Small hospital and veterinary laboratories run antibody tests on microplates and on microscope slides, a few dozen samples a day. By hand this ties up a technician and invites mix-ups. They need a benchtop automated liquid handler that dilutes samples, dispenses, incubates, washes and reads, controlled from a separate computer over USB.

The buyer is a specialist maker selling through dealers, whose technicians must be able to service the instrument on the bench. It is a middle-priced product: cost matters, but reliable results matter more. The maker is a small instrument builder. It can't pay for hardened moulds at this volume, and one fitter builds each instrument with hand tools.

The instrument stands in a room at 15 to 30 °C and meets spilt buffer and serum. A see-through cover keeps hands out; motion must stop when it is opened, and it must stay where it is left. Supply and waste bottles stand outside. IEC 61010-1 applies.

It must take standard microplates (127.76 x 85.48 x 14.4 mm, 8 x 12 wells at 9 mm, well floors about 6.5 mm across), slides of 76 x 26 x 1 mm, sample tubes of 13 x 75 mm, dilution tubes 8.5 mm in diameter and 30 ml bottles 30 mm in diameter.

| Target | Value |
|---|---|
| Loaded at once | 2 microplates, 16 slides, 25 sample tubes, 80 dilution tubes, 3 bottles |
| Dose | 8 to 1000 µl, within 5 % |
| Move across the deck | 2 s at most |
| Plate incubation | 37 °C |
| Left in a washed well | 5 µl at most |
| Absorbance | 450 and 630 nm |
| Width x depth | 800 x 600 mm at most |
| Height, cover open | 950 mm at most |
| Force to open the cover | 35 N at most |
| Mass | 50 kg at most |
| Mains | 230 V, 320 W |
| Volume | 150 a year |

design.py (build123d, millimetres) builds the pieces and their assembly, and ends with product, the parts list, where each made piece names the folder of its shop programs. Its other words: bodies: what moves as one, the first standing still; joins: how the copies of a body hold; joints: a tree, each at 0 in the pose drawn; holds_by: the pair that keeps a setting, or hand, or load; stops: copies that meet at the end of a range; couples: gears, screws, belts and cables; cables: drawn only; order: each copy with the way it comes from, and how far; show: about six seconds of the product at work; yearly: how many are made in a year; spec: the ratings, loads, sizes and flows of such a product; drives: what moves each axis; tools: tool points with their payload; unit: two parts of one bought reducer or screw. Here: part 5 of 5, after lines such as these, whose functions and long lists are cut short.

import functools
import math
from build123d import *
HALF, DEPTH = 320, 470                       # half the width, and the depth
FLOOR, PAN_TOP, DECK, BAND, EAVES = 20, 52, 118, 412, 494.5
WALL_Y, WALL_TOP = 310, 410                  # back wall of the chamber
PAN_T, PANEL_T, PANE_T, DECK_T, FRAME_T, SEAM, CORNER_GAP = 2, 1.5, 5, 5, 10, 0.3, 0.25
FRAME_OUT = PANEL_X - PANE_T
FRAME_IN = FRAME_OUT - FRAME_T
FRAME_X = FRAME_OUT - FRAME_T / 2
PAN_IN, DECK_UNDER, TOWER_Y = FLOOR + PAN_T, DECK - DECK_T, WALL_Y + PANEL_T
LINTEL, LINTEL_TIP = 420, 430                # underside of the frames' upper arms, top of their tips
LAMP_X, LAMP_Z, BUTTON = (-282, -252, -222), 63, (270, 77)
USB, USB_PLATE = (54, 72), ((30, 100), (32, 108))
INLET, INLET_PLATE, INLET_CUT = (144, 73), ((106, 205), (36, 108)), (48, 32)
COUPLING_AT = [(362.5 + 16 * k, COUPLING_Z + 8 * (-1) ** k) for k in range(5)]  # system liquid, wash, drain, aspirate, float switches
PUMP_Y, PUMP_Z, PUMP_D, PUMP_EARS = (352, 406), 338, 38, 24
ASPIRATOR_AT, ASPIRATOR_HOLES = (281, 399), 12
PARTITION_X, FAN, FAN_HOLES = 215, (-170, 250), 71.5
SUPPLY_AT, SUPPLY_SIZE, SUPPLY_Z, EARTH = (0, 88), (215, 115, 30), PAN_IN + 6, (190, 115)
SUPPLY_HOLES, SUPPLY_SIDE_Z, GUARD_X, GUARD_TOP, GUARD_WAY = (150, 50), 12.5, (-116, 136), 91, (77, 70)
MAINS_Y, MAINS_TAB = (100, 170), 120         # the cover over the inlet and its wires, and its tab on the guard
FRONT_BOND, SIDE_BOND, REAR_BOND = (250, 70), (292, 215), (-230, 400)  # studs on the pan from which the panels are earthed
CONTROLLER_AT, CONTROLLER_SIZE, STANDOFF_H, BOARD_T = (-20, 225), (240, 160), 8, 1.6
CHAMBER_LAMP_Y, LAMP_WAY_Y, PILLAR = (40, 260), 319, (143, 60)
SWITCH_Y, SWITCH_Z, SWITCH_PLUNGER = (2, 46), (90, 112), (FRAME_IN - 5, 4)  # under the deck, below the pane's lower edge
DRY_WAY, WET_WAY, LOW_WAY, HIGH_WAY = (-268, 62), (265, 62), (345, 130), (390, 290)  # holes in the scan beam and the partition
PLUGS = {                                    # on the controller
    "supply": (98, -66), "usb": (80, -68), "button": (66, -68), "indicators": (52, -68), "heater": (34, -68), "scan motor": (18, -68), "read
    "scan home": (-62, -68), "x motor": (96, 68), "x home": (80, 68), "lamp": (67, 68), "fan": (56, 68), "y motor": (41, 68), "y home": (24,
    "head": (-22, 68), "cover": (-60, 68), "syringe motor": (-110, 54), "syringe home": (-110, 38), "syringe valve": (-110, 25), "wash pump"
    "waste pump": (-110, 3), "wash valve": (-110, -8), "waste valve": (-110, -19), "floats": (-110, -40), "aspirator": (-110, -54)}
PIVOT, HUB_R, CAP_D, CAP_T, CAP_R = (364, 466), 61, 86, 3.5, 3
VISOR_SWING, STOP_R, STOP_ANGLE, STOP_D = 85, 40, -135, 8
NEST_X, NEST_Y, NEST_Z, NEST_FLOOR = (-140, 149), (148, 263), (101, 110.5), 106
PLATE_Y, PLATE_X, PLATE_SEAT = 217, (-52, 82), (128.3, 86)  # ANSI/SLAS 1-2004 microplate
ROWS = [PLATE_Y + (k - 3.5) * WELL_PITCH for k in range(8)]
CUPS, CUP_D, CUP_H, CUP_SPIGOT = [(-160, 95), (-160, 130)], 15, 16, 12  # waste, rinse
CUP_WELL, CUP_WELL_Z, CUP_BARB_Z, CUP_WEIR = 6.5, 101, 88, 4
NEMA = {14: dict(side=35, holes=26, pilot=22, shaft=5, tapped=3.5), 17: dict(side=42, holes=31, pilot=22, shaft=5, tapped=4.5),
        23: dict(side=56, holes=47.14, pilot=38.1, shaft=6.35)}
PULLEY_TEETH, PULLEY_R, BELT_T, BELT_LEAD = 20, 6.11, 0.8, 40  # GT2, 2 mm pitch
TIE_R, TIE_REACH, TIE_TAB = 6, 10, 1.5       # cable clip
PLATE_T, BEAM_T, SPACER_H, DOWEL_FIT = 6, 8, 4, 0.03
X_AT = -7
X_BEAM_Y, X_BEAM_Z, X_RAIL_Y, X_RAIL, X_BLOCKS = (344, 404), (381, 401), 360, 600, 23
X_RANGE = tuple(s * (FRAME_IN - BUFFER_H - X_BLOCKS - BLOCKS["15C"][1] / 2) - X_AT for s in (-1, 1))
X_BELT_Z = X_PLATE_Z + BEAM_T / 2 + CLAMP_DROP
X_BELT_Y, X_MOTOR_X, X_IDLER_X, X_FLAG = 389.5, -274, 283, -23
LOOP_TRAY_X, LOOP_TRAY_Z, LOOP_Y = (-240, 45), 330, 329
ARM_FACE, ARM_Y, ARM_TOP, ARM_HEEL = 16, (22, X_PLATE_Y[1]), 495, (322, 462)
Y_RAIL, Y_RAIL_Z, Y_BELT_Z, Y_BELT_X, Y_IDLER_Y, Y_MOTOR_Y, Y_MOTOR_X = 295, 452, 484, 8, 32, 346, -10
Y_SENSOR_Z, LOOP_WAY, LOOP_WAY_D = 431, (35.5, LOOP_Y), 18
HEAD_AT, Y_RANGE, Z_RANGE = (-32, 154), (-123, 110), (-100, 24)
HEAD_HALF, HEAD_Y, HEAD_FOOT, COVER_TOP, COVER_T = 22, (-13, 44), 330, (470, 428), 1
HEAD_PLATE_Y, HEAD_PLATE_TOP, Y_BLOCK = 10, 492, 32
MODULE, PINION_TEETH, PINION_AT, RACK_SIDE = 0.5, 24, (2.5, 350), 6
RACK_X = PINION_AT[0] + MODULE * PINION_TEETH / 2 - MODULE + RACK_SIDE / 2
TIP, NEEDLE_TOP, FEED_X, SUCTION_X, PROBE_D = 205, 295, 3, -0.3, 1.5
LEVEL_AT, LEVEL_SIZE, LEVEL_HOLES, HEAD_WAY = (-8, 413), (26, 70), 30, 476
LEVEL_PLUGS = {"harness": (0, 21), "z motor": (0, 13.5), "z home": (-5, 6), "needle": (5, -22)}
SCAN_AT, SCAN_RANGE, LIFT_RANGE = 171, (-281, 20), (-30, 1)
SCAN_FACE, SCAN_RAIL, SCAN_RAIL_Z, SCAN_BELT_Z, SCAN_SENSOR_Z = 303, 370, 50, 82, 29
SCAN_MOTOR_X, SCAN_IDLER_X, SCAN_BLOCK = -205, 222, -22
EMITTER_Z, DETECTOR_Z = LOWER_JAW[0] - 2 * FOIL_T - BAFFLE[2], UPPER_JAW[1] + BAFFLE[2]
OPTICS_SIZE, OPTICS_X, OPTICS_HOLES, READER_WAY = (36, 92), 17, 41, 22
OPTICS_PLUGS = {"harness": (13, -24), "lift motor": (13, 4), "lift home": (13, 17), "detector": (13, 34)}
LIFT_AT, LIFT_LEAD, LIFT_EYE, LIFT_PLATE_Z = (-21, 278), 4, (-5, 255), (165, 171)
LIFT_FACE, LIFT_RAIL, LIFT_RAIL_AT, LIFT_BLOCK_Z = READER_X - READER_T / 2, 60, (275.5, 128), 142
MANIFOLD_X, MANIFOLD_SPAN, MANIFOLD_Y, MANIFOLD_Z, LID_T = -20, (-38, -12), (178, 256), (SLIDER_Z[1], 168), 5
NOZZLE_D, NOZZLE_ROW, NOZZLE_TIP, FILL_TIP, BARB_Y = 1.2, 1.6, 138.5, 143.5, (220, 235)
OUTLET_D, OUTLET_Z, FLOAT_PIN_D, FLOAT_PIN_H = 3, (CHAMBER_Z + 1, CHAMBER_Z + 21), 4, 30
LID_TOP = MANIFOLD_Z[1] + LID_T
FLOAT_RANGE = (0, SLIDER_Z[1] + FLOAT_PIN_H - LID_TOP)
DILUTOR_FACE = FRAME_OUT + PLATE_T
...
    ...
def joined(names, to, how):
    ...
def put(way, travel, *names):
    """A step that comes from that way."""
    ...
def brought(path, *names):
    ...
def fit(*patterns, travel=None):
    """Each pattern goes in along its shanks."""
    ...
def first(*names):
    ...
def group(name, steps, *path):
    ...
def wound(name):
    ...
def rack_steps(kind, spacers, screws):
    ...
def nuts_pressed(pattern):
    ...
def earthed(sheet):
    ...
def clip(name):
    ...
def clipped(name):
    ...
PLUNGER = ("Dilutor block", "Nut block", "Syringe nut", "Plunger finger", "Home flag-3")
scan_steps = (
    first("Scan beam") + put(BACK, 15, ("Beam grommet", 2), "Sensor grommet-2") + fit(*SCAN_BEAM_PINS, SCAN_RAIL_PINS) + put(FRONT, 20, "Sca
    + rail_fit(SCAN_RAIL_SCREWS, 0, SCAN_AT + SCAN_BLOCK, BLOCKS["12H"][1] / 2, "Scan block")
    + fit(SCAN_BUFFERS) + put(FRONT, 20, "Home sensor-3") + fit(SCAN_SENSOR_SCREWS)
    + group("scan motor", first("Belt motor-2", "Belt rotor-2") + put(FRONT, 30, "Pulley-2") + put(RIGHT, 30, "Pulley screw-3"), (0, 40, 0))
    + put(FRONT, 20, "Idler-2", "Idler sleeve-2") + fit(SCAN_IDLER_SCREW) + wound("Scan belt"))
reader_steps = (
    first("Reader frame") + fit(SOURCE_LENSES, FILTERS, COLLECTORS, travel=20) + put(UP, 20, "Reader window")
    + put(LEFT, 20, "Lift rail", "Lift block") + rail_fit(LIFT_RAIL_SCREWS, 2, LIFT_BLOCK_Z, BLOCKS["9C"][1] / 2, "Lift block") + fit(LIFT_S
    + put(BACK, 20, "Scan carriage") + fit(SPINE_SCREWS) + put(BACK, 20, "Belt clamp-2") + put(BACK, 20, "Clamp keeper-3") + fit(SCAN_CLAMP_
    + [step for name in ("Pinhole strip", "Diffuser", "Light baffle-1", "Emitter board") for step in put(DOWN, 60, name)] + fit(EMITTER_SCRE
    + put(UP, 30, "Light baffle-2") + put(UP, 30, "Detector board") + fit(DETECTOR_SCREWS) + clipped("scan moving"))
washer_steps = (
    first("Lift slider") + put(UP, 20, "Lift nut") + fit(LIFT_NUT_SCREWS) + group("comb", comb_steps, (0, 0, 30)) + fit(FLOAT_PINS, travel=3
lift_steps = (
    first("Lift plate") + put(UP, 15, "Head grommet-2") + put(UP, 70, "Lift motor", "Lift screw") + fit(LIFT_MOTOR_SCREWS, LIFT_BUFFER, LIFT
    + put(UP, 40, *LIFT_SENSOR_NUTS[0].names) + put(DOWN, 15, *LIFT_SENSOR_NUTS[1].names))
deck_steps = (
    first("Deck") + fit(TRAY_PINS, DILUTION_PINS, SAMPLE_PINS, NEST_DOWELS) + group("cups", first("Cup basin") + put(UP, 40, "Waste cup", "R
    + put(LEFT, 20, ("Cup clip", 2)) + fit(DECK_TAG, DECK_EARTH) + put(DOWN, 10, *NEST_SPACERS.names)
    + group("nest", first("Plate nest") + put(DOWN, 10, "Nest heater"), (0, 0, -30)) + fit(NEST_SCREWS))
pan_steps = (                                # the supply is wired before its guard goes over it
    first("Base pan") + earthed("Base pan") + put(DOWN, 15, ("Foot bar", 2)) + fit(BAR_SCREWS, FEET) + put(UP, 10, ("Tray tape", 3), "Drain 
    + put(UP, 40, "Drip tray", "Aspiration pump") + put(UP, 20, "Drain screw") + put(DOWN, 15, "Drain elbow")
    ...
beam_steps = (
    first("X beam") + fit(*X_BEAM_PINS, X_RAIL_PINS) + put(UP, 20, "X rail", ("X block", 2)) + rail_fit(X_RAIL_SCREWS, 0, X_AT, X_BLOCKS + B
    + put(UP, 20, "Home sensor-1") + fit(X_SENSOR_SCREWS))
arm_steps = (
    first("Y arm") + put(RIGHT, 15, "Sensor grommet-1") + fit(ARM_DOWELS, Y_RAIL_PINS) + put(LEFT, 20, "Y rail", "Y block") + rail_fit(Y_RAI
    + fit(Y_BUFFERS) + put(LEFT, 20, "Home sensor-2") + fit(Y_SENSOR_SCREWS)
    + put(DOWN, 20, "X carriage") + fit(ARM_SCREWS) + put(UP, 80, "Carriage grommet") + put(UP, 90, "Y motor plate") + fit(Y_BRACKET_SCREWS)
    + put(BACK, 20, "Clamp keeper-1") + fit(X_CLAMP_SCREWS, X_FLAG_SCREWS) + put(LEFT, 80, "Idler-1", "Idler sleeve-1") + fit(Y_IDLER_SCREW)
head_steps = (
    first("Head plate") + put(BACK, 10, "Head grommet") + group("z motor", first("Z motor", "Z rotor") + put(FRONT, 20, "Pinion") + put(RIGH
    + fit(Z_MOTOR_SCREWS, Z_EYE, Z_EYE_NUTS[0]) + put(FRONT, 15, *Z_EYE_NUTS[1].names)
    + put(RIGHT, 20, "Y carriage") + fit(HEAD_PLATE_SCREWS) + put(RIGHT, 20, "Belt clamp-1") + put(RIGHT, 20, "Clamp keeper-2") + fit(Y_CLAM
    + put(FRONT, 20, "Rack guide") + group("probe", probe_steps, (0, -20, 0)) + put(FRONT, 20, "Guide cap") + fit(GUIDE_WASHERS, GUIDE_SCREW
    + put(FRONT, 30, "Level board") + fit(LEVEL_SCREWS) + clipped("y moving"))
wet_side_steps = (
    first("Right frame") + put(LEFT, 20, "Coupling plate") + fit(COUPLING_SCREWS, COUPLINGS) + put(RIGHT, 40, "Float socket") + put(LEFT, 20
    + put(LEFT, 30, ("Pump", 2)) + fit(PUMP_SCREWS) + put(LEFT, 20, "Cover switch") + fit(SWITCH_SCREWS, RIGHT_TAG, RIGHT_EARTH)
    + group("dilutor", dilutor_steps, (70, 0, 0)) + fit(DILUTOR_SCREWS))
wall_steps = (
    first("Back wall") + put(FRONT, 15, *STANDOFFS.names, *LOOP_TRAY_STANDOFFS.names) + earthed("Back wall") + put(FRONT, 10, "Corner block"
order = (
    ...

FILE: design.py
    scan_steps + group("reader", reader_steps, (0, -30, 0)) + fit(SCAN_WASHERS, SCAN_BLOCK_SCREWS) + group("wet side", wet_side_steps, (80, 0, 0))
    + group("x beam", beam_steps, (-12, 0, 0), (0, 0, 130)) + put(LEFT, 20, "Left frame") + fit(X_BEAM_SCREWS, SCAN_BEAM_SCREWS, STOP_PINS, X_BUFFERS, LEFT_TAG, LEFT_EARTH)
    + put(LEFT, 20, "Deck bearer-1") + put(RIGHT, 20, "Deck bearer-2") + fit(BEARER_SCREWS)
    + put(DOWN, 15, "Chamber lamp") + fit(LAMP_SCREWS) + group("pan", pan_steps, (0, 0, -400)) + fit(PAN_SCREWS, PARTITION_HEADS)
    + group("deck", deck_steps, (0, 0, 90), (0, -330, 0)) + fit(DECK_SCREWS, PILLAR_HEADS) + put(FRONT, 280, "Prime trough") + fit(PRIME_SCREWS)
    + group("back wall", wall_steps, (0, -12, 0), (-650, 0, 0)) + fit(WALL_SCREWS) + put(BACK, 160, "Controller board") + fit(CONTROLLER_SCREWS)
    + group("loop tray", first("Loop tray") + clipped("x fixed"), (0, 160, 0)) + fit(LOOP_TRAY_SCREWS)
    + group("washer", washer_steps, (0, 0, 400)) + fit(LIFT_BLOCK_SCREWS) + group("lift", lift_steps, (0, 0, 400)) + fit(LIFT_PLATE_SCREWS) + put(UP, 400, "Reader cover") + fit(BOX_SCREWS)
    + brought([(0, 0, 6), (0, -30, 0)], ("Post", 2)) + put(FRONT, 30, ("Post cap", 2)) + fit(POST_SCREWS)
    + group("arm", arm_steps, (0, 0, 120)) + fit(X_WASHERS, X_BLOCK_SCREWS)
    + group("x motor", first("X motor", "X rotor") + put(FRONT, 20, "X motor plate") + fit(X_MOTOR_SCREWS) + put(FRONT, 30, "X pulley") + put(RIGHT, 40, "Pulley screw-1"), (0, 100, 0))
    + fit(X_MOTOR_PLATE_SCREWS) + group("x idler", first("X idler plate") + put(FRONT, 20, "X idler", "X idler sleeve") + fit(X_IDLER_SCREW), (0, 100, 0)) + fit(X_IDLER_PLATE_SCREWS)
    + wound("X belt") + group("y motor", first("Belt motor-1", "Belt rotor-1") + put(RIGHT, 30, "Pulley-1") + put(FRONT, 30, "Pulley screw-2"), (-35, 0, 0), (0, 0, 80))
    + fit(Y_MOTOR_SCREWS) + wound("Y belt") + group("head", head_steps, (-40, 0, 0), (0, -220, 0))
    + brought([(-45, 0, 0), (0, 0, 120)], *Y_WASHERS.names) + brought([(-45, 0, 0), (0, 0, 120)], *Y_BLOCK_SCREWS.names)
    + brought([(0, -60, 0), (-60, 0, 0), (0, -160, 0)], "Head cover") + fit(*HEAD_COVER_SCREWS)
    + put(RIGHT, 20, "Side pane-1", *FRONT_SPACERS.names[:2]) + put(LEFT, 20, "Side pane-2", *FRONT_SPACERS.names[2:]) + put(FRONT, 30, ("Side edging", 2))
    + group("front", first("Front panel") + earthed("Front panel") + put(FRONT, 40, "Stop button", ("Indicator", 3)) + put(BACK, 40, "Button nut"), (0, -50, 0)) + fit(FRONT_SCREWS)
    + group("right side", first("Right panel") + earthed("Right panel") + nuts_pressed(PLATE_NUTS[0]) + nuts_pressed(PLATE_NUTS[1]), (50, 0, 0))
    + group("left side", first("Left panel") + earthed("Left panel"), (-50, 0, 0)) + fit(SIDE_SCREWS)
    + group("inlet", first("Inlet plate") + earthed("Inlet plate"), (20, 0, 0))
    + put(RIGHT, 10, "USB plate") + fit(USB_PLATE_SCREWS, INLET_PLATE_SCREWS) + put(RIGHT, 50, "USB socket", "Mains inlet")
    + put(RIGHT, 40, "Syringe guard") + fit(SYRINGE_GUARD_SCREWS)
    + put(RIGHT, 10, "Side band-1") + put(LEFT, 10, "Side band-2") + fit(SIDE_BAND_SCREWS)
    + put(RIGHT, 20, "Pivot shaft-1", "Pivot hub-1") + put(LEFT, 20, "Pivot shaft-2", "Pivot hub-2") + fit(PIVOT_SCREWS)
    + group("rear", first("Rear panel") + earthed("Rear panel") + put(FRONT, 10, "Fan") + fit(FAN_SCREWS) + put(FRONT, 15, *FAN_NUTS.names), (0, 40, 0))
    + fit(REAR_SCREWS, HOOD_PILLARS) + put(UP, 40, "Hood") + fit(HOOD_SCREWS)
    + put(RIGHT, 30, "Arm plate-1") + put(LEFT, 30, "Arm plate-2") + fit(ARM_PLATE_SCREWS)
    + put(RIGHT, 30, "Visor spring") + put(LEFT, 30, "Left visor spring") + fit(SPRING_SCREWS, CAP_PILLARS, NOSE_PILLARS)   # the springs go on wound and locked
    + group("sample rack", rack_steps("Sample", SAMPLE_SPACERS, SAMPLE_SCREWS), (0, 0, 50), (0, -290, 0))
    + group("dilution rack", rack_steps("Dilution", DILUTION_SPACERS, DILUTION_SCREWS), (0, 0, 50), (0, -180, 0))
    + group("slide tray", first("Slide tray") + put(UP, 15, ("Tray peg", 9), ("Tray stud", 9), ("Tray clip", 8)) + fit(CLIP_SCREWS), (0, 0, 10), (0, -190, 0))
    + group("pane", first("Front band") + put(BACK, 10, "Front pane") + fit(PANE_SPACERS) + put(BACK, 10, "Pane strip") + fit(PANE_SCREWS)
            + put(DOWN, 10, "Front seal") + put(UP, 10, ("Lip tape", 3)) + put(UP, 10, "Visor lip") + put(FRONT, 10, ("Bar tape", 3)) + put(FRONT, 10, "Visor bar"), (0, -30, 0))
    + fit(BAND_SCREWS) + put(RIGHT, 40, "Right arm shell") + put(LEFT, 40, "Left arm shell") + fit(NOSE_SCREWS) + put(RIGHT, 10, "Hub cap-1") + put(LEFT, 10, "Hub cap-2") + fit(CAP_SCREWS))


def spot(location):
    return [round(v, 3) for v in location.position]


def slide(name, on, moves, at, axis, span):
    return {"name": name, "type": "slide", "on": on, "moves": moves, "at": list(at), "axis": list(axis), "range": list(span)}


def spindle(name, on, location, axis):
    return {"name": name, "type": "hinge", "on": on, "moves": name, "at": spot(location), "axis": list(axis)}


def stops(joint, span, low, high):
    return [{"joint": joint, "at": at, "between": copies(*pair)} for at, pair in zip(span, (low, high))]


def belt_drive(axis, wheel_copy, idler_copy, belt_copy, clamp):
    return [{"follows": f"{axis} rotor", "drive": axis, "ratio": 360 / BELT_LEAD, "between": [wheel_copy, clamp], "belt": belt_copy},
            {"follows": f"{axis} idler", "drive": f"{axis} rotor", "between": [idler_copy, wheel_copy], "belt": belt_copy}]


def drive(joint, case, shaft, rated, peak, speed):
    return {"joint": joint, "by": copies(case, shaft), "rated": rated, "peak": peak, "speed": speed}


def run(d, finish, *legs):
    """A lead along straight legs with round corners. Each leg is (body, point, point, ...); a point's fourth number is a wider radius. Between two legs it hangs free."""
    through = []
    for on, *points in legs:
        line, radii = [Vector(*tuple(p)[:3]) for p in points], [(*p, 3.2 * d + 0.3)[3] for p in points]
        ways = [(b - a).normalized() for a, b in zip(line, line[1:])]
        marks = [(line[0], ways[0])]
        for corner, radius, before, after in zip(line[1:], radii[1:], ways, ways[1:]):
            cut = radius * math.tan(math.radians(before.get_angle(after)) / 2)
            marks += [(corner - before * cut, before), (corner + after * cut, after)]
        marks.append((line[-1], ways[-1]))
        marks = [m for m, following in zip(marks, marks[1:]) if (following[0] - m[0]).length > 0.5] + marks[-1:]
        through += [[on, [round(v, 2) for v in p], [round(v, 4) for v in w]] for p, w in marks]
    return {"d": d, "finish": finish, "through": through}


def cores(count, d, *legs):
    """Insulated wires side by side, each a little beside the line; their ends stay on the terminal's face."""
    wires = []
    for k, colour in zip(range(count), ("#b02020 rubber", "black rubber", "#2a56b0 rubber", "#d0a020 rubber")):
        shift = Vector(1, 1, 1) * 0.72 * d * (k - (count - 1) / 2)
        shifted = [[on, *[Vector(p) + shift for p in points]] for on, *points in legs]
        for leg, end, inner in ((shifted[0], 1, 2), (shifted[-1], -1, -2)):
            way = (leg[inner] - leg[end]).normalized()
            leg[end] -= way * shift.dot(way)
        wires.append(run(d, colour, *shifted))
    return wires


def plug(name, lane, shift=0):
    """From a plug on the controller straight back to a lane."""
    x, z = CONTROLLER_AT[0] - PLUGS[name][0] + shift, CONTROLLER_AT[1] + PLUGS[name][1]
    return (x, WALL_Y + STANDOFF_H + BOARD_T, z), (x, lane, z)


def under_deck(name, lane, across, up, *onward, shift=0):
    """From the controller through the scan beam and forward."""
    start, x, z = plug(name, lane, shift), DRY_WAY[0] + across, DRY_WAY[1] + up
    return "frame", *start, (start[1][0], lane, z), (x, lane, z), (x, onward[0][1], z), *onward


def supply_lead(k, colour):
    """24 V from the supply's strip, through the guard's grommet, into the terminal block from below."""
    lane, up, strip = 352 + 4 * k, 4 + 4 * k, GUARD_WAY[0] + 5 - 10 * k
    on, (x, face, z), _, *onward = under_deck("supply", lane, 7.5, up, (STRIP[0], strip, DRY_WAY[1] + up), (STRIP[0], strip, STRIP[1]), shift=2.5 - 5 * k)
    return run(3, colour, (on, (x, face + 4, z - 4.5), (x, face + 4, DECK + 8), (x, lane, DECK + 8), *onward))


def to_wet_side(name, way, back, up, *onward):
    """From the controller through the partition."""
    start, y, z = plug(name, way[0] + back), way[0] + back, way[1] + up
    return "frame", *start, (130, y, start[1][2]), (180, y, z), *onward


def eye(name):
    return ORIGIN[TIES[name][0]].position + Vector(TIES[name][1])


def to_x_loop(name, lane, place_in_eye):
    """From a plug on the controller up to the fixed clip."""
    start, (dy, dz) = plug(name, lane), place_in_eye
    return *start, (95 + 2 * dy, lane, start[1][2]), (95 + 2 * dy, LOOP_Y + dy, eye("x fixed").Z + dz)


def x_turn(dy, dz):
    """The bend of the X loop, from the tray up to the carriage's level."""
    y, low, high = LOOP_Y + dy, eye("x fixed").Z + dz, eye("x moving").Z - dz
    r = (high - low) / 2
    return (X_BEND - r, y, low, r), (X_BEND - r, y, high, r), (X_BEND + 1, y, high)


def x_loop(supply, place_in_eye, *onward):
    """Along the tray, round the bend, through the clip under the carriage and up beside the arm."""
    (_, y, high), riser = x_turn(*place_in_eye)[-1], X_AT + LOOP_WAY[0] + 2 - place_in_eye[1] / 2
    return ("frame", *supply, *x_turn(*place_in_eye)), ("arm", (X_AT + 2, y, high), (riser, y, high), (riser, y, onward[0][2]), *onward)


def y_loop(supply, place_in_eye, a, b, *onward):
    """On through the clip on the arm, hanging free under it, and in through the clip behind the head."""
    fixed, moving, side = eye("y fixed"), eye("y moving"), HEAD_AT[0] + 45 + b
    return (*x_loop(supply, place_in_eye, (fixed.X + a, fixed.Y + b, 458 + b), (fixed.X + a, fixed.Y + b, fixed.Z - 13)),
            ("head", (side, moving.Y + 8 + a, 352), (side, moving.Y + a, moving.Z + b), *onward))


def scan_turn(dy, dz):
    """The bend of the scan loop, from the shelf's front run to its rear one."""
    (_, near, low), (_, far, high) = eye("scan fixed"), eye("scan moving")
    r = (far - near) / 2 - dy
    return (SCAN_BEND - r, near + dy, low + dz, r), (SCAN_BEND - r, far - dy, low + dz, r), (SCAN_BEND + 1, far - dy, low + dz)


def scan_loop(supply, dy, dz, *onward):
    """From the right through the clip on the shelf, round the bend and through the clip on the reader."""
    x, y, z = eye("scan moving") + (0, -dy, dz)
    return ("frame", *supply, *scan_turn(dy, dz)), ("reader", (x - 8, y, z), (onward[0][0], y, z), *onward)


def stud_tip(sheet, back=0):
    return next(Vector(at) + Vector(way) * (12 + back) for name, at, way, _ in EARTHS if name == sheet)


def screw_top(pattern, back=0):
    return Vector(pattern.axes[0][0]) - Vector(pattern.axes[0][1]) * (2.2 + back)


def bond(stud, angle, high, *onward):
    """An earth wire from a stud on the pan."""
    return run(2.5, EARTH_WIRE, ("frame", *[(*polar(stud, r, angle), PAN_IN + high) for r in (2, 22)], *onward))


def on_level_board(name, lane):
    x, z = HEAD_AT[0] + LEVEL_AT[0] + LEVEL_PLUGS[name][0], LEVEL_AT[1] + LEVEL_PLUGS[name][1]
    return (x, HEAD_AT[1] + HEAD_PLATE_Y - SPACER_H - BOARD_T, z), (x, HEAD_AT[1] + lane, z)


def on_emitter_board(name, z):
    x, y = SCAN_AT + OPTICS_X + OPTICS_PLUGS[name][0], PLATE_Y + OPTICS_PLUGS[name][1]
    return (x, y, EMITTER_Z - (BOARD_T if z < EMITTER_Z else 0)), (x, y, z)


def needle_tube(x, place_in_eye, b, *supply):
    """Through the X loop and the Y loop, down beside the Z motor, and over the needle's end."""
    moving, down, needle_x = eye("y moving"), HEAD_AT[0] - 18.5 + b, HEAD_AT[0] + x
    return run(2, TUBE, *y_loop((*supply, (150, LOOP_Y + place_in_eye[0], eye("x fixed").Z + place_in_eye[1])), place_in_eye, 2.6, b,
                                (down, moving.Y + 2.6, moving.Z + b), (down, moving.Y + 2.6, HEAD_FOOT - 8)),
               ("probe", (needle_x, HEAD_AT[1] + 18, 292), (needle_x, HEAD_AT[1] + 18, 304), (needle_x, HEAD_AT[1], 304), (needle_x, HEAD_AT[1], NEEDLE_TOP)))


def wash_hose(k, *supply):
    """Through the scan beam, round the scan loop and up to the comb."""
    side, (*port, top) = 2 * k - 1, ((*FILL_PORT, LID_TOP + 9), (*OUTLET_PORT, OUTLET_Z[1]))[k]
    x, barb, up, high = WET_WAY[0] + 3.5 * side, (SCAN_AT + port[0], port[1]), (SCAN_AT + READER_WAY - 3, LIFT_AT[1] + 3 * side), 196
    start = (*supply, (x, 335, WET_WAY[1] - 3.5), (x, eye("scan fixed").Y - 2 * side, WET_WAY[1] - 3.5), (150, eye("scan fixed").Y - 2 * side, eye("scan fixed").Z + 2))
    fixed, moving = scan_loop(start, -2 * side, 2, (SCAN_AT + 28 + 2 * side, up[1] - 4, 72), (*up, 100), (*up, high), (up[0] - 8, 250 + 8 * k, high))
    return run(4, HOSE, fixed, moving, ("comb", (barb[0] + 14, barb[1], high), (*barb, high), (*barb, top)))


def over_shelf(side):
    """A cup's hose: from the left through its clip, behind the mains cover, to the scan beam."""
    (x, y, z), lane = eye("hoses") + (0, -2 * side, 0), MAINS_Y[1] + 6.5 - 2 * side
    return (x - 55, y, z + 7), (x - 25, y, z), (x + 25, y, z), (40, y, z + 6), (100, y, z + 6), (128, lane, z + 9), (WET_WAY[0] + 3.5 * side, lane, CUP_LANE)


WIRE, TUBE, HOSE, EARTH_WIRE, CHAIN = "#55585c rubber", "white PTFE tube", "white silicone hose", "#9db52e rubber", "black plastic"
X_BEND, SCAN_BEND = -125, 31                 # where the rolling loops begin to turn, with the slack for their whole range
STRIP, INLET_BACK = (100, SUPPLY_Z + 16), HALF + PANEL_T - 38
BARB_X, BARB_Z, PUMP_BARB, PUMP_END, COUPLING_END = PARTITION_X + PANEL_T + 12, SELECTORS[0][2] - 19, FRAME_IN - 13, FRAME_IN - 45, FRAME_IN - 16
WASH_Y, WASTE_Y = SELECTORS[0][1], SELECTORS[1][1]
ASPIRATOR_IN, ASPIRATOR_OUT = ((x, ASPIRATOR_AT[1] - 23, PAN_IN + 18) for x in about(ASPIRATOR_AT[0], 9))
READER_RISER, CUP_LANE = SCAN_AT + READER_WAY + 3, WET_WAY[1] + 3.5
# Rails: mains 115 or 230 V, 3.2 A at most, through the inlet's switch and fuse to the supply. Terminals and wires lie shut in the mains cover and the
#   supply's guard, which no hose enters. The earth wire goes first to its own stud; from there and from three more studs on the pan,
#   one wire each goes to the supply, the inlet plate, the four panels, the back wall, both frames and the deck.
#   24 V, 13 A from the supply; the controller's fuse passes 8 A. It feeds the heater, the lamp, the fan and the 5 V converter (1 A: logic, sensors, optics).
#   24 V switched, 5 A: two relays in series, whose coils are fed through the stop button and the cover switch. The rail is charged through 22 ohms before they close;
#   the processor reads the chain, the link between the relays and the rail, and doesn't start on a welded contact. It feeds the six stepper drivers, the pumps and the valves.
#   A suppressor diode across it takes what the motors generate when an axis is pushed by hand with the relays open.
# Stepper drivers, 2 A peak, cooled by the fan: X (1.5 A) by "x motor"; Y (1.2 A) by "y motor" in the X loop; Z (0.8 A) by "head" in the X and Y loops and the level board;
#   syringe (1.2 A) by "syringe motor"; scan (1.2 A) by "scan motor"; lift (0.8 A) by "reader" in the scan loop and the emitter board. No brakes, no encoders.
# Inputs, 5 V: six home sensors (Z by "head", lift by "reader"), liquid level by "head", thermistor by "heater", bottle floats by "floats".
# Outputs, low-side MOSFETs: heater 1.7 A, aspiration pump 0.5 A, two pumps 0.25 A each, three valves 0.13 A each, lamp 0.13 A, three indicators; the fan runs with the supply.
# The Y loop is cut 280 long between its clips, the tubes and the level lead 160 from head to probe, the hoses 50 from reader to washer; these hang as short arcs
cables = [
    run(2 * TIE_R, CHAIN, ("frame", eye("x fixed") - (4.5, 0, 0), *x_turn(0, 0)), ("arm", eye("x moving") - (8, 0, 0), eye("x moving") - (4.5, 0, 0))),
    run(2 * TIE_R, CHAIN, ("frame", eye("scan fixed") - (4.5, 0, 0), *scan_turn(0, 0)), ("reader", eye("scan moving") - (8, 0, 0), eye("scan moving") - (4.5, 0, 0))),
    *[run(2.5, colour, ("frame", (INLET_BACK, y, INLET[1]), (170, eye("mains").Y + side, eye("mains").Z), (STRIP[0], eye("mains").Y + side, eye("mains").Z),
                        (STRIP[0], eye("mains").Y + 3 * side, STRIP[1])))      # live, neutral
      for colour, y, side in (("#6b4226 rubber", INLET[0], 1.5), ("#2a56b0 rubber", INLET[0] - 9, -1.5))],
    run(2.5, EARTH_WIRE, ("frame", (INLET_BACK, INLET[0] - 18, INLET[1] - 8), (250, INLET[0] - 18, INLET[1] - 8), (215, EARTH[1], PAN_IN + 5), (EARTH[0] + 2, EARTH[1], PAN_IN + 5))),
    run(2.5, EARTH_WIRE, ("frame", (EARTH[0] - 2, EARTH[1], PAN_IN + 7), (160, EARTH[1], PAN_IN + 7), (130, 112, 64), (STRIP[0], 112, 64), (STRIP[0], 112, STRIP[1]))),
    bond(SIDE_BOND, 270, 7, stud_tip("Inlet plate", 22), stud_tip("Inlet plate")),
    bond(FRONT_BOND, 190, 5, (180, 60, 40), stud_tip("Front panel", 25), stud_tip("Front panel")),
    bond(SIDE_BOND, 90, 5, stud_tip("Right panel", 22), stud_tip("Right panel")),
    bond(FRONT_BOND, 10, 8, screw_top(RIGHT_EARTH, 14), screw_top(RIGHT_EARTH)),
    bond(FRONT_BOND, 60, 8, screw_top(DECK_EARTH, 55), screw_top(DECK_EARTH)),
    bond(REAR_BOND, 250, 5, (-240, 356, 100), stud_tip("Back wall", 22), stud_tip("Back wall")),
    bond(REAR_BOND, 120, 5, stud_tip("Rear panel", 25), stud_tip("Rear panel")),
    bond(REAR_BOND, 165, 8, stud_tip("Left panel", 30), stud_tip("Left panel")),
    bond(REAR_BOND, 210, 8, screw_top(LEFT_EARTH, 20), screw_top(LEFT_EARTH)),
    supply_lead(0, "#b02020 rubber"), supply_lead(1, "black rubber"),
    run(4, WIRE, under_deck("usb", 362, 0, 10, (-200, 46, 100), (205, 46, 100), (262, *USB), (HALF + PANEL_T - 26, *USB))),
    *cores(2, 1.6, under_deck("button", 368, -7.5, 7.5, (-200, 72, 100), (235, 72, 100), (BUTTON[0], 72, BUTTON[1] + 5), (BUTTON[0], 34, BUTTON[1] + 5))),

    *[wire for k, x in enumerate(LAMP_X) for wire in cores(2, 1, under_deck("indicators", 374 + 3 * k, 4 * k - 10, 1, (x, 40, LAMP_Z), (x, 16, LAMP_Z), shift=2.5 * k - 2.5))],
    *cores(4, 1.2, under_deck("heater", 386, 8, -1, (-200, 163, NEST_Z[0] - 3.2), (-10, 163, NEST_Z[0] - 3.2))),
    run(4, WIRE, ("frame", *plug("scan motor", 392), (-38, 392, SCAN_BELT_Z + 10), (SCAN_MOTOR_X, 392, SCAN_BELT_Z + 10), (SCAN_MOTOR_X, SCAN_FACE + BEAM_T + 34, SCAN_BELT_Z + 10))),
    run(2.5, WIRE, ("frame", *plug("scan home", 340), (42, 340, SCAN_SENSOR_Z), (SCAN_HOME[0], 340, SCAN_SENSOR_Z), SCAN_HOME)),
    run(5, WIRE, *scan_loop(under_deck("reader", 400, 0, -9, (-200, 153, 48.6), (88, 153, 48.6), (88, eye("scan fixed").Y, eye("scan fixed").Z - 2.4))[1:], 0, -2.4,
                            *on_emitter_board("harness", 55)[::-1])),
    run(4, WIRE, ("frame", *plug("x motor", 432), (X_MOTOR_X, 432, 340), (X_MOTOR_X, 432, X_BELT_Z - NEMA[23]["side"] / 2))),
    run(2.5, WIRE, ("frame", *plug("x home", 420), (-230, 420, 360), (-230, 420, X_HOME[2] + 1.5), (-230, X_HOME[1], X_HOME[2] + 1.5), (X_HOME[0] + 12.5, X_HOME[1], X_HOME[2] + 1.5))),
    *cores(2, 1.4, ("frame", *plug("lamp", 338), (-87, 338, 315), (-295, LAMP_WAY_Y, 322), (-295, LAMP_WAY_Y, LINTEL - 5.5), (-FRAME_X, LAMP_WAY_Y, LINTEL - 5.5),
                    (-FRAME_X, CHAMBER_LAMP_Y[1] - 5, LINTEL - 5.5))),      # under the frame's arm, out of the head's way
    *cores(2, 1.4, ("frame", *plug("fan", 456), (-76, 456, FAN[1]), (FAN[0] + 40, 456, FAN[1]))),
    *cores(2, 1.4, under_deck("cover", 406, -8, -6, (-200, 79, 105), (250, 79, 105), (SWITCH_PLUNGER[0], 70, 105), (SWITCH_PLUNGER[0], SWITCH_Y[1], 105))),
    run(4, WIRE, *x_loop(to_x_loop("y motor", 356, (2.8, 0)), (2.8, 0), (X_AT + LOOP_WAY[0], 380, 469), (X_AT, 378, 469), (X_AT - 27, 384, 476), (X_AT - 27, Y_MOTOR_Y + NEMA[17]["side"] / 2, 476))),
    run(2.5, WIRE, *x_loop(to_x_loop("y home", 362, (0, 3.5)), (0, 3.5), (X_AT + LOOP_WAY[0] + 3, Y_HOME[1] + 16, 437), (X_AT + LOOP_WAY[0] + 3, *Y_HOME[1:]), (X_AT + ARM_FACE, *Y_HOME[1:]))),
    run(4.5, WIRE, *y_loop(to_x_loop("head", 368, (-2.6, 0)), (-2.6, 0), -2, 0, (HEAD_AT[0] + LEVEL_AT[0], eye("y moving").Y - 2, eye("y moving").Z),
                           (HEAD_AT[0] + LEVEL_AT[0], 187, HEAD_WAY + 2), (HEAD_AT[0] + LEVEL_AT[0], 148, HEAD_WAY + 2), (HEAD_AT[0] + LEVEL_AT[0], 149, 447), on_level_board("harness", -5)[0])),
    *cores(4, 1, ("head", *on_level_board("z motor", -3), (-50, 151, 455), (-43, 151, HEAD_WAY - 3), (-43, 193, HEAD_WAY - 3), (-43, 193, PINION_AT[1] + NEMA[14]["side"] / 2))),
    run(1.5, WIRE, ("head", *on_level_board("z home", -5), (-34, 149, 455), (-37, 149, HEAD_WAY - 3), (-37, 188, HEAD_WAY - 3), (HEAD_AT[0] + RACK_X, 188, 486),
                    (HEAD_AT[0] + RACK_X, HEAD_AT[1] + HEAD_PLATE_Y + 15, 486))),
    run(1, WIRE, ("head", *on_level_board("needle", -10.8), (-42, 143.2, 375), (-42, 143.2, HEAD_FOOT - 2)),      # soldered to the feed needle
        ("probe", (HEAD_AT[0] + FEED_X, 140, 293), (HEAD_AT[0] + FEED_X, HEAD_AT[1] - PROBE_D / 2, 293))),
    *cores(4, 1, ("reader", *on_emitter_board("lift motor", 91), (READER_RISER, LIFT_AT[1] + 3, 91), (READER_RISER, LIFT_AT[1] + 3, 186), (SCAN_AT + LIFT_AT[0] + NEMA[14]["side"] / 2, LIFT_AT[1] + 10, 186))),
    run(2, WIRE, ("reader", *on_emitter_board("lift home", 95), (READER_RISER, LIFT_AT[1] - 3, 95), (READER_RISER, LIFT_AT[1] - 3, 187), (SCAN_AT + LIFT_EYE[0], LIFT_EYE[1], 187),
                  (SCAN_AT + LIFT_EYE[0], LIFT_EYE[1], LIFT_PLATE_Z[0] + 13))),
    run(1.5, WIRE, ("reader", *on_emitter_board("detector", 87), (201, 269, 87), (201, 269, 146), (201, 251, 146), (201, 251, DETECTOR_Z))),
    run(4, WIRE, to_wet_side("syringe motor", HIGH_WAY, 4, -4, (235, HIGH_WAY[0] + 4, HIGH_WAY[1] - 4), (250, 400, 275), (DILUTOR_SCREW[0] - 21, 400, 275))),
    run(2.5, WIRE, to_wet_side("syringe home", HIGH_WAY, -1, -5, (240, HIGH_WAY[0] - 1, HIGH_WAY[1] - 5), (262, 421, 238), (290, 421, DILUTOR_HOME[2]), (FRAME_OUT - 12, DILUTOR_HOME[1] + 4.5, DILUTOR_HOME[2]))),
    *cores(2, 1.4, to_wet_side("syringe valve", HIGH_WAY, -5, -2, (235, HIGH_WAY[0] - 5, HIGH_WAY[1] - 2), (262, SYRINGE_Y, VALVE_Z[1] - 13), (DILUTOR_FACE - 36, SYRINGE_Y, VALVE_Z[1] - 13))),
    *[wire for name, side, y in (("wash pump", -1, PUMP_Y[0]), ("waste pump", 1, PUMP_Y[1]))
      for wire in cores(2, 1.4, to_wet_side(name, HIGH_WAY, 3 * side, 4, (228, HIGH_WAY[0] + 3 * side, HIGH_WAY[1] + 4), (242, y, PUMP_Z), (PUMP_END, y, PUMP_Z)))],
    *[wire for name, side, y in (("wash valve", -1, WASH_Y), ("waste valve", 1, WASTE_Y))
      for wire in cores(2, 1.4, to_wet_side(name, HIGH_WAY, 2 * side, 0, (BARB_X - 2, HIGH_WAY[0] + 2 * side, HIGH_WAY[1]), (BARB_X - 2, y, 262), (BARB_X - 2, y, SELECTORS[0][2] + 41)))],
    run(3.5, WIRE, to_wet_side("floats", LOW_WAY, 0, 2.5, (238, LOW_WAY[0], LOW_WAY[1] + 2.5), (238, *COUPLING_AT[4]), (COUPLING_END, *COUPLING_AT[4]))),
    *cores(2, 1.4, to_wet_side("aspirator", LOW_WAY, 0, -4, (243, LOW_WAY[0], LOW_WAY[1] - 4), (243, 445, 75), (ASPIRATOR_AT[0], 445, 70), (ASPIRATOR_AT[0], 445, PAN_IN + 29))),
    # system liquid: bottle, syringe valve, feed needle
    run(2, TUBE, ("frame", (COUPLING_END, *COUPLING_AT[0]), (262, *COUPLING_AT[0]), (262, *TUBE_HOLES[1]), (358, *TUBE_HOLES[1]),
                  (358, SYRINGE_Y, VALVE_Z[0] + 11), (VALVE_OUT + 7, SYRINGE_Y, VALVE_Z[0] + 11))),
    needle_tube(FEED_X, (-0.2, -3.8), 1.4, (SYRINGE_X, SYRINGE_Y, VALVE_Z[1] + 7), (SYRINGE_X, *TUBE_HOLES[0]), (250, *TUBE_HOLES[0]), (232, 343, 332)),
    # wash: bottle, pump, valve, then the manifold's fill needles or the rinse cup, which flows over into the basin
    run(4, HOSE, ("frame", (COUPLING_END, *COUPLING_AT[1]), (247, *COUPLING_AT[1]), (247, PUMP_Y[0] - 17.5, 250), (247, PUMP_Y[0] - 17.5, PUMP_Z), (PUMP_BARB, PUMP_Y[0] - 17.5, PUMP_Z))),
    run(4, HOSE, ("frame", (PUMP_BARB, PUMP_Y[0] + 17.5, PUMP_Z), (255, PUMP_Y[0] + 17.5, PUMP_Z), (255, WASH_Y, 150), (BARB_X, WASH_Y, 150), (BARB_X, WASH_Y, BARB_Z))),
    wash_hose(0, (BARB_X, WASH_Y - 7, BARB_Z), (BARB_X, WASH_Y - 7, WET_WAY[1] - 3.5)),
    run(4, HOSE, ("frame", (*CUPS[1], CUP_BARB_Z), (*CUPS[1], 60), (CUPS[1][0], 165, 60), *over_shelf(-1), (WET_WAY[0] - 3.5, WASH_Y + 7, CUP_LANE),
                  (BARB_X, WASH_Y + 7, CUP_LANE), (BARB_X, WASH_Y + 7, BARB_Z))),
    # drain: the waste cup with the basin, or the suction needle; valve, pump, bottle
    run(4, HOSE, ("frame", (*CUPS[0], CUP_BARB_Z), (*CUPS[0], 60), (-140, 161, 60), *over_shelf(1), (WET_WAY[0] + 3.5, WASTE_Y - 7, CUP_LANE),
                  (BARB_X, WASTE_Y - 7, CUP_LANE), (BARB_X, WASTE_Y - 7, BARB_Z))),
    needle_tube(SUCTION_X, (1.8, -3.3), -1.4, (BARB_X, WASTE_Y + 7, BARB_Z), (BARB_X, WASTE_Y + 7, 165), (242, WASTE_Y + 16, 165), (242, WASTE_Y + 16, 305), (236, 347, 333)),
    run(4, HOSE, ("frame", (BARB_X, WASTE_Y, BARB_Z), (BARB_X, WASTE_Y, 150), (255, WASTE_Y, 150), (255, PUMP_Y[1] - 17.5, PUMP_Z), (PUMP_BARB, PUMP_Y[1] - 17.5, PUMP_Z))),
    run(4, HOSE, ("frame", (PUMP_BARB, PUMP_Y[1] + 17.5, PUMP_Z), (250, PUMP_Y[1] + 17.5, PUMP_Z), (250, PUMP_Y[1] + 17.5, 140), (250, *COUPLING_AT[2]), (COUPLING_END, *COUPLING_AT[2]))),
    # aspiration: the manifold's long needles, diaphragm pump, bottle; 3 l/min keep the last well draining when seven needles draw air
    wash_hose(1, ASPIRATOR_IN, (ASPIRATOR_IN[0], 362, ASPIRATOR_IN[2])),
    run(4, HOSE, ("frame", ASPIRATOR_OUT, (ASPIRATOR_OUT[0], 352, ASPIRATOR_OUT[2]), (280, 352, 68), (258, *COUPLING_AT[3]), (COUPLING_END, *COUPLING_AT[3]))),
]
SYRINGE_RANGE = (DRAWN - STROKE, DRAWN)
product = {
    "name": "Benchtop ELISA and immunofluorescence processor",
    "yearly": 150,
    "pieces": pieces,
    "bodies": {
        "frame": [],
        "arm": body("arm", "X carriage", ("X block", 2), "Y arm", "Y motor plate", "Y rail", "Belt motor", "Idler sleeve", "Y belt", "X belt clamp", "Clamp keeper", "X home flag", "Home sensor-2",
                    "Carriage grommet", "Sensor grommet", clip("x moving"), clip("y fixed")),
        "head": body("head", "Y block", "Y carriage", "Head plate", "Rack guide", "Guide cap", "Head cover", "Level board", "Z motor", "Belt clamp-1", "Clamp keeper-2", "Home flag-1",
                     "Head grommet", clip("y moving")),
        "probe": body("probe", "Z rack", "Probe holder", "Probe needle", "Probe tip", "Suction needle"),
        "reader": body("reader", "Scan block", "Scan carriage", "Reader frame", "Reader window", "Pinhole strip", "Diffuser", ("Light baffle", 2), "Emitter board", "Detector board",
                       "Lift rail", "Lift plate", "Lift motor", "Reader cover", "Belt clamp-2", "Clamp keeper-3", "Home flag-2", "Head grommet-2", clip("scan moving")),
        "washer": body("washer", "Lift block", "Lift slider", "Lift nut"),
        "comb": body("comb", "Manifold", "Manifold lid", "Outlet tube"),
        "plunger": body("plunger", *PLUNGER, "Syringe plunger"),
        "visor": body("visor", ("Pivot hub", 2), "Visor spring", "Left visor spring", ("Arm plate", 2), "Right arm shell", "Left arm shell", ("Hub cap", 2), "Visor bar", "Visor lip", "Front band", "Front pane",
                      ("Lip tape", 3), ("Bar tape", 3), "Pane strip", "Front seal"),
        "x rotor": copies("X rotor", "X pulley", "Pulley screw-1"), "x idler": copies("X idler"),
        "y rotor": copies("Belt rotor-1", "Pulley-1", "Pulley screw-2"), "y idler": copies("Idler-1"),
        "z rotor": copies("Z rotor", "Pinion", "Pinion screw"),
        "scan rotor": copies("Belt rotor-2", "Pulley-2", "Pulley screw-3"), "scan idler": copies("Idler-2"),
        "lift rotor": copies("Lift screw"), "syringe rotor": copies("Syringe screw"),
    },
    "joins": [
        *joined(names_of(*X_BEAM_PINS, X_RAIL_PINS), "X beam", "press"), *joined(ARM_DOWELS.names + Y_RAIL_PINS.names, "Y arm", "press"),
        *joined(names_of(*SCAN_BEAM_PINS, SCAN_RAIL_PINS), "Scan beam", "press"), *joined(copies("Waste cup", "Rinse cup"), "Cup basin", "press"),
        *joined(STOP_PINS.names[:1], "Right frame", "press"), *joined(STOP_PINS.names[1:], "Left frame", "press"),
        *joined(TRAY_PINS.names + DILUTION_PINS.names + SAMPLE_PINS.names + NEST_DOWELS.names, "Deck", "press"),
        *joined(copies(("Tray peg", 9), ("Tray stud", 9)), "Slide tray", "press"), *joined(names_of(*INSERTS), "Probe holder", "press"),   # the inserts are set hot
        *joined(copies("Slide tray", "Dilution rack base", "Sample rack base"), "Deck", "rests"),
        *joined(PARTITION_NUTS.names, "Partition", "press"), *joined(PLATE_NUTS[0].names + PLATE_NUTS[1].names, "Right panel", "press"),
        *joined(STANDOFFS.names + LOOP_TRAY_STANDOFFS.names, "Back wall", "press"), *[[f"Earth stud-{k}", f"{sheet}-1", "press"] for k, (sheet, *_) in enumerate(EARTHS, 1)],
        *joined(TIE_NUTS["x fixed"].names, "Loop tray", "press"), *joined(TIE_NUTS["scan fixed"].names + TIE_NUTS["hoses"].names, "Scan shelf", "press"),
        *joined(TIE_NUTS["mains"].names + MAINS_NUTS.names + SCAN_SHELF_NUTS.names, "Supply guard", "press"), ["Guard grommet-1", "Supply guard-1", "snap"],
        *joined(copies(("Partition grommet", 2)), "Partition", "snap"), *joined(copies(("Beam grommet", 2)), "Scan beam", "snap"), *joined(copies(("Tube grommet", 2)), "Dilutor plate", "snap"),
        ["Carriage grommet-1", "X carriage-1", "snap"], ["Head grommet-1", "Head plate-1", "snap"], ["Head grommet-2", "Lift plate-1", "snap"],
        ["Sensor grommet-1", "Y arm-1", "press"], ["Sensor grommet-2", "Scan beam-1", "press"],
        *joined(FILLERS.names + NOZZLES.names + ["Manifold lid-1"], "Manifold", "glue"), ["Outlet tube-1", "Manifold lid-1", "glue"],
        *joined(SOURCE_LENSES.names + FILTERS.names + COLLECTORS.names + ["Reader window-1"], "Reader frame", "glue"),
        *joined(["Probe tip-1", FERRULES.names[0]], "Probe needle", "solder"), [FERRULES.names[1], "Suction needle-1", "solder"],   # tin-silver solder
        *[join for strips, *faces in (("Lip tape", "Visor lip", "Front band"), ("Bar tape", "Visor bar", "Front band"), ("Tray tape", "Drip tray", "Base pan"))
          for face in faces for join in joined(copies((strips, 3)), face, "glue")],   # on primer
        ["Visor bar-1", "Visor lip-1", "glue"],   # solvent cement
        ["Front seal-1", "Front pane-1", "glue"], ["Side edging-1", "Side pane-1", "glue"], ["Side edging-2", "Side pane-2", "glue"], ["Nest heater-1", "Plate nest-1", "glue"],
        *joined(copies(("Indicator", 3)), "Front panel", "snap"), ["Mains inlet-1", "Inlet plate-1", "snap"], ["USB socket-1", "USB plate-1", "snap"],
    ],
    "joints": [
        slide("x", "frame", "arm", (X_AT, X_RAIL_Y, X_BEAM_Z[1] + 7), RIGHT, X_RANGE),
        slide("y", "arm", "head", (X_AT + ARM_FACE - 5, HEAD_AT[1] + Y_BLOCK, Y_RAIL_Z), BACK, Y_RANGE),
        # Without power the probe (0.6 N) is held by the spring plungers' drag and the motor's detent, 5 N together.
        # The last 13 mm of its stroke reach the microplates' wells and the cups' floors, below the deck; over the deck only the controller limits it.
        slide("z", "head", "probe", (HEAD_AT[0] + RACK_X, HEAD_AT[1], PINION_AT[1]), UP, Z_RANGE),
        slide("syringe", "frame", "plunger", (FRAME_OUT - 5, DILUTOR_RAIL_Y, PLUNGER_Z), UP, SYRINGE_RANGE),
        slide("scan", "frame", "reader", (SCAN_AT + SCAN_BLOCK, SCAN_FACE - 5, SCAN_RAIL_Z), RIGHT, SCAN_RANGE),
        slide("lift", "reader", "washer", (SCAN_AT + LIFT_FACE - 4, LIFT_RAIL_AT[0], LIFT_BLOCK_Z), UP, LIFT_RANGE),
        # The comb lies on the slider by its weight, 0.4 N; a well's floor or a raised strip lifts it.
        slide("float", "washer", "comb", (SCAN_AT + FLOAT_PINS.axes[0][0][0], FLOAT_PINS.axes[0][0][1], mid(MANIFOLD_Z)), UP, FLOAT_RANGE) | {"holds_by": "load"},
        # The visor's weight turns it with 9 Nm at most and 3 Nm when open; the two clock springs give 6.8 to 4.3 Nm, and the pivots hold the rest, 2.8 Nm, with 9 Nm.
        {"name": "visor", "type": "hinge", "on": "frame", "moves": "visor", "at": [0, *PIVOT], "axis": list(LEFT), "range": [0, VISOR_SWING], "holds_by": ["Pivot shaft-1", "Pivot hub-1"]},
        spindle("x rotor", "frame", X_WHEEL, FRONT), spindle("x idler", "frame", X_IDLER, FRONT),
        spindle("y rotor", "arm", Y_WHEEL, RIGHT), spindle("y idler", "arm", Y_IDLER, RIGHT),
        spindle("z rotor", "head", PINION, FRONT),
        spindle("scan rotor", "frame", SCAN_WHEEL, FRONT), spindle("scan idler", "frame", SCAN_IDLER, FRONT),
        spindle("lift rotor", "reader", LIFT_MOTOR, DOWN), spindle("syringe rotor", "frame", SYRINGE_MOTOR, DOWN),
    ],
    "stops": [
        *stops("x", X_RANGE, ("X block-1", X_BUFFERS.names[0]), ("X block-2", X_BUFFERS.names[1])),
        *stops("y", Y_RANGE, ("Y block", Y_BUFFERS.names[0]), ("Y block", Y_BUFFERS.names[1])),
        *stops("z", Z_RANGE, (RACK_STOP.names[0], "Rack guide"), ("Probe holder", "Rack guide")),
        *stops("syringe", SYRINGE_RANGE, ("Dilutor block", DILUTOR_STOPS.names[0]), ("Dilutor block", DILUTOR_STOPS.names[1])),
        *stops("scan", SCAN_RANGE, ("Scan block", SCAN_BUFFERS.names[0]), ("Scan block", SCAN_BUFFERS.names[1])),
        *stops("lift", LIFT_RANGE, ("Lift block", LIFT_STOP.names[0]), ("Lift slider", LIFT_BUFFER.names[0])),
        *stops("float", FLOAT_RANGE, ("Manifold", "Lift slider"), ("Manifold lid", FLOAT_PINS.names[0])),
        *stops("visor", (0, VISOR_SWING), ("Front seal", "Deck"), ("Arm plate", STOP_PINS.names[0])),
    ],
    "couples": [
        *belt_drive("x", "X pulley-1", "X idler-1", "X belt-1", "X belt clamp-1"),
        *belt_drive("y", "Pulley-1", "Idler-1", "Y belt-1", "Belt clamp-1"),
        *belt_drive("scan", "Pulley-2", "Idler-2", "Scan belt-1", "Belt clamp-2"),
        {"follows": "z rotor", "drive": "z", "ratio": 360 / (math.pi * MODULE * PINION_TEETH), "between": ["Pinion-1", "Z rack-1"]},
        {"follows": "lift rotor", "drive": "lift", "ratio": 360 / LIFT_LEAD, "between": ["Lift screw-1", "Lift nut-1"], "unit": True},
        {"follows": "syringe rotor", "drive": "syringe", "ratio": 360 / DILUTOR_LEAD, "between": ["Syringe screw-1", "Syringe nut-1"], "unit": True},
    ],
    "drives": [                              # newtons: half the holding torque is rated, four fifths is peak
        drive("x", "X motor", "X rotor", 70, 110, 400), drive("y", "Belt motor-1", "Belt rotor-1", 23, 37, 300), drive("z", "Z motor", "Z rotor", 12, 20, 200),
        drive("syringe", "Syringe motor", "Syringe screw", 150, 240, 40), drive("scan", "Belt motor-2", "Belt rotor-2", 23, 37, 50), drive("lift", "Lift motor", "Lift screw", 45, 75, 30),
    ],
    "tools": [{"on": "Probe tip-1", "at": [HEAD_AT[0] + FEED_X, HEAD_AT[1], TIP], "payload_kg": 0.001}],   # 1000 microlitres
    "cables": cables,
    "order": order,
    "show": [
        {"move": {"visor": 60}, "seconds": 0.8}, {"move": {"visor": 0, "z": 20}, "seconds": 0.8},
        {"move": {"x": -208, "y": 56, "syringe": 20, "scan": 15}, "seconds": 0.8}, {"move": {"z": -55, "lift": -29}, "seconds": 0.5}, {"move": {"syringe": -35}, "seconds": 0.5},
        {"move": {"z": 20, "lift": 0}, "seconds": 0.4}, {"move": {"x": 163, "y": -100, "scan": -109.5}, "seconds": 1}, {"move": {"z": -77, "lift": -29}, "seconds": 0.5},
        {"move": {"syringe": 20}, "seconds": 0.4}, {"move": {"z": 20, "lift": 0}, "seconds": 0.4}, {"move": {"x": -129.4, "y": -24, "scan": 0}, "seconds": 0.9},
        {"move": {"z": -100}, "seconds": 0.6}, {"move": {"z": 0}, "seconds": 0.5},
    ],
    "spec": {
        "grams": 45000,
        "volts": 230, "watts": 320, "hot": {"Nest heater-1": 50},
        "flows": [{"of": "water", "bar": 0.5, "in": [SCAN_AT + FILL_PORT[0], FILL_PORT[1], LID_TOP + 8], "out": [SCAN_AT + MANIFOLD_X - NOZZLE_ROW, ROWS[0], FILL_TIP + 1], "bore": 0.7}],
    },
}
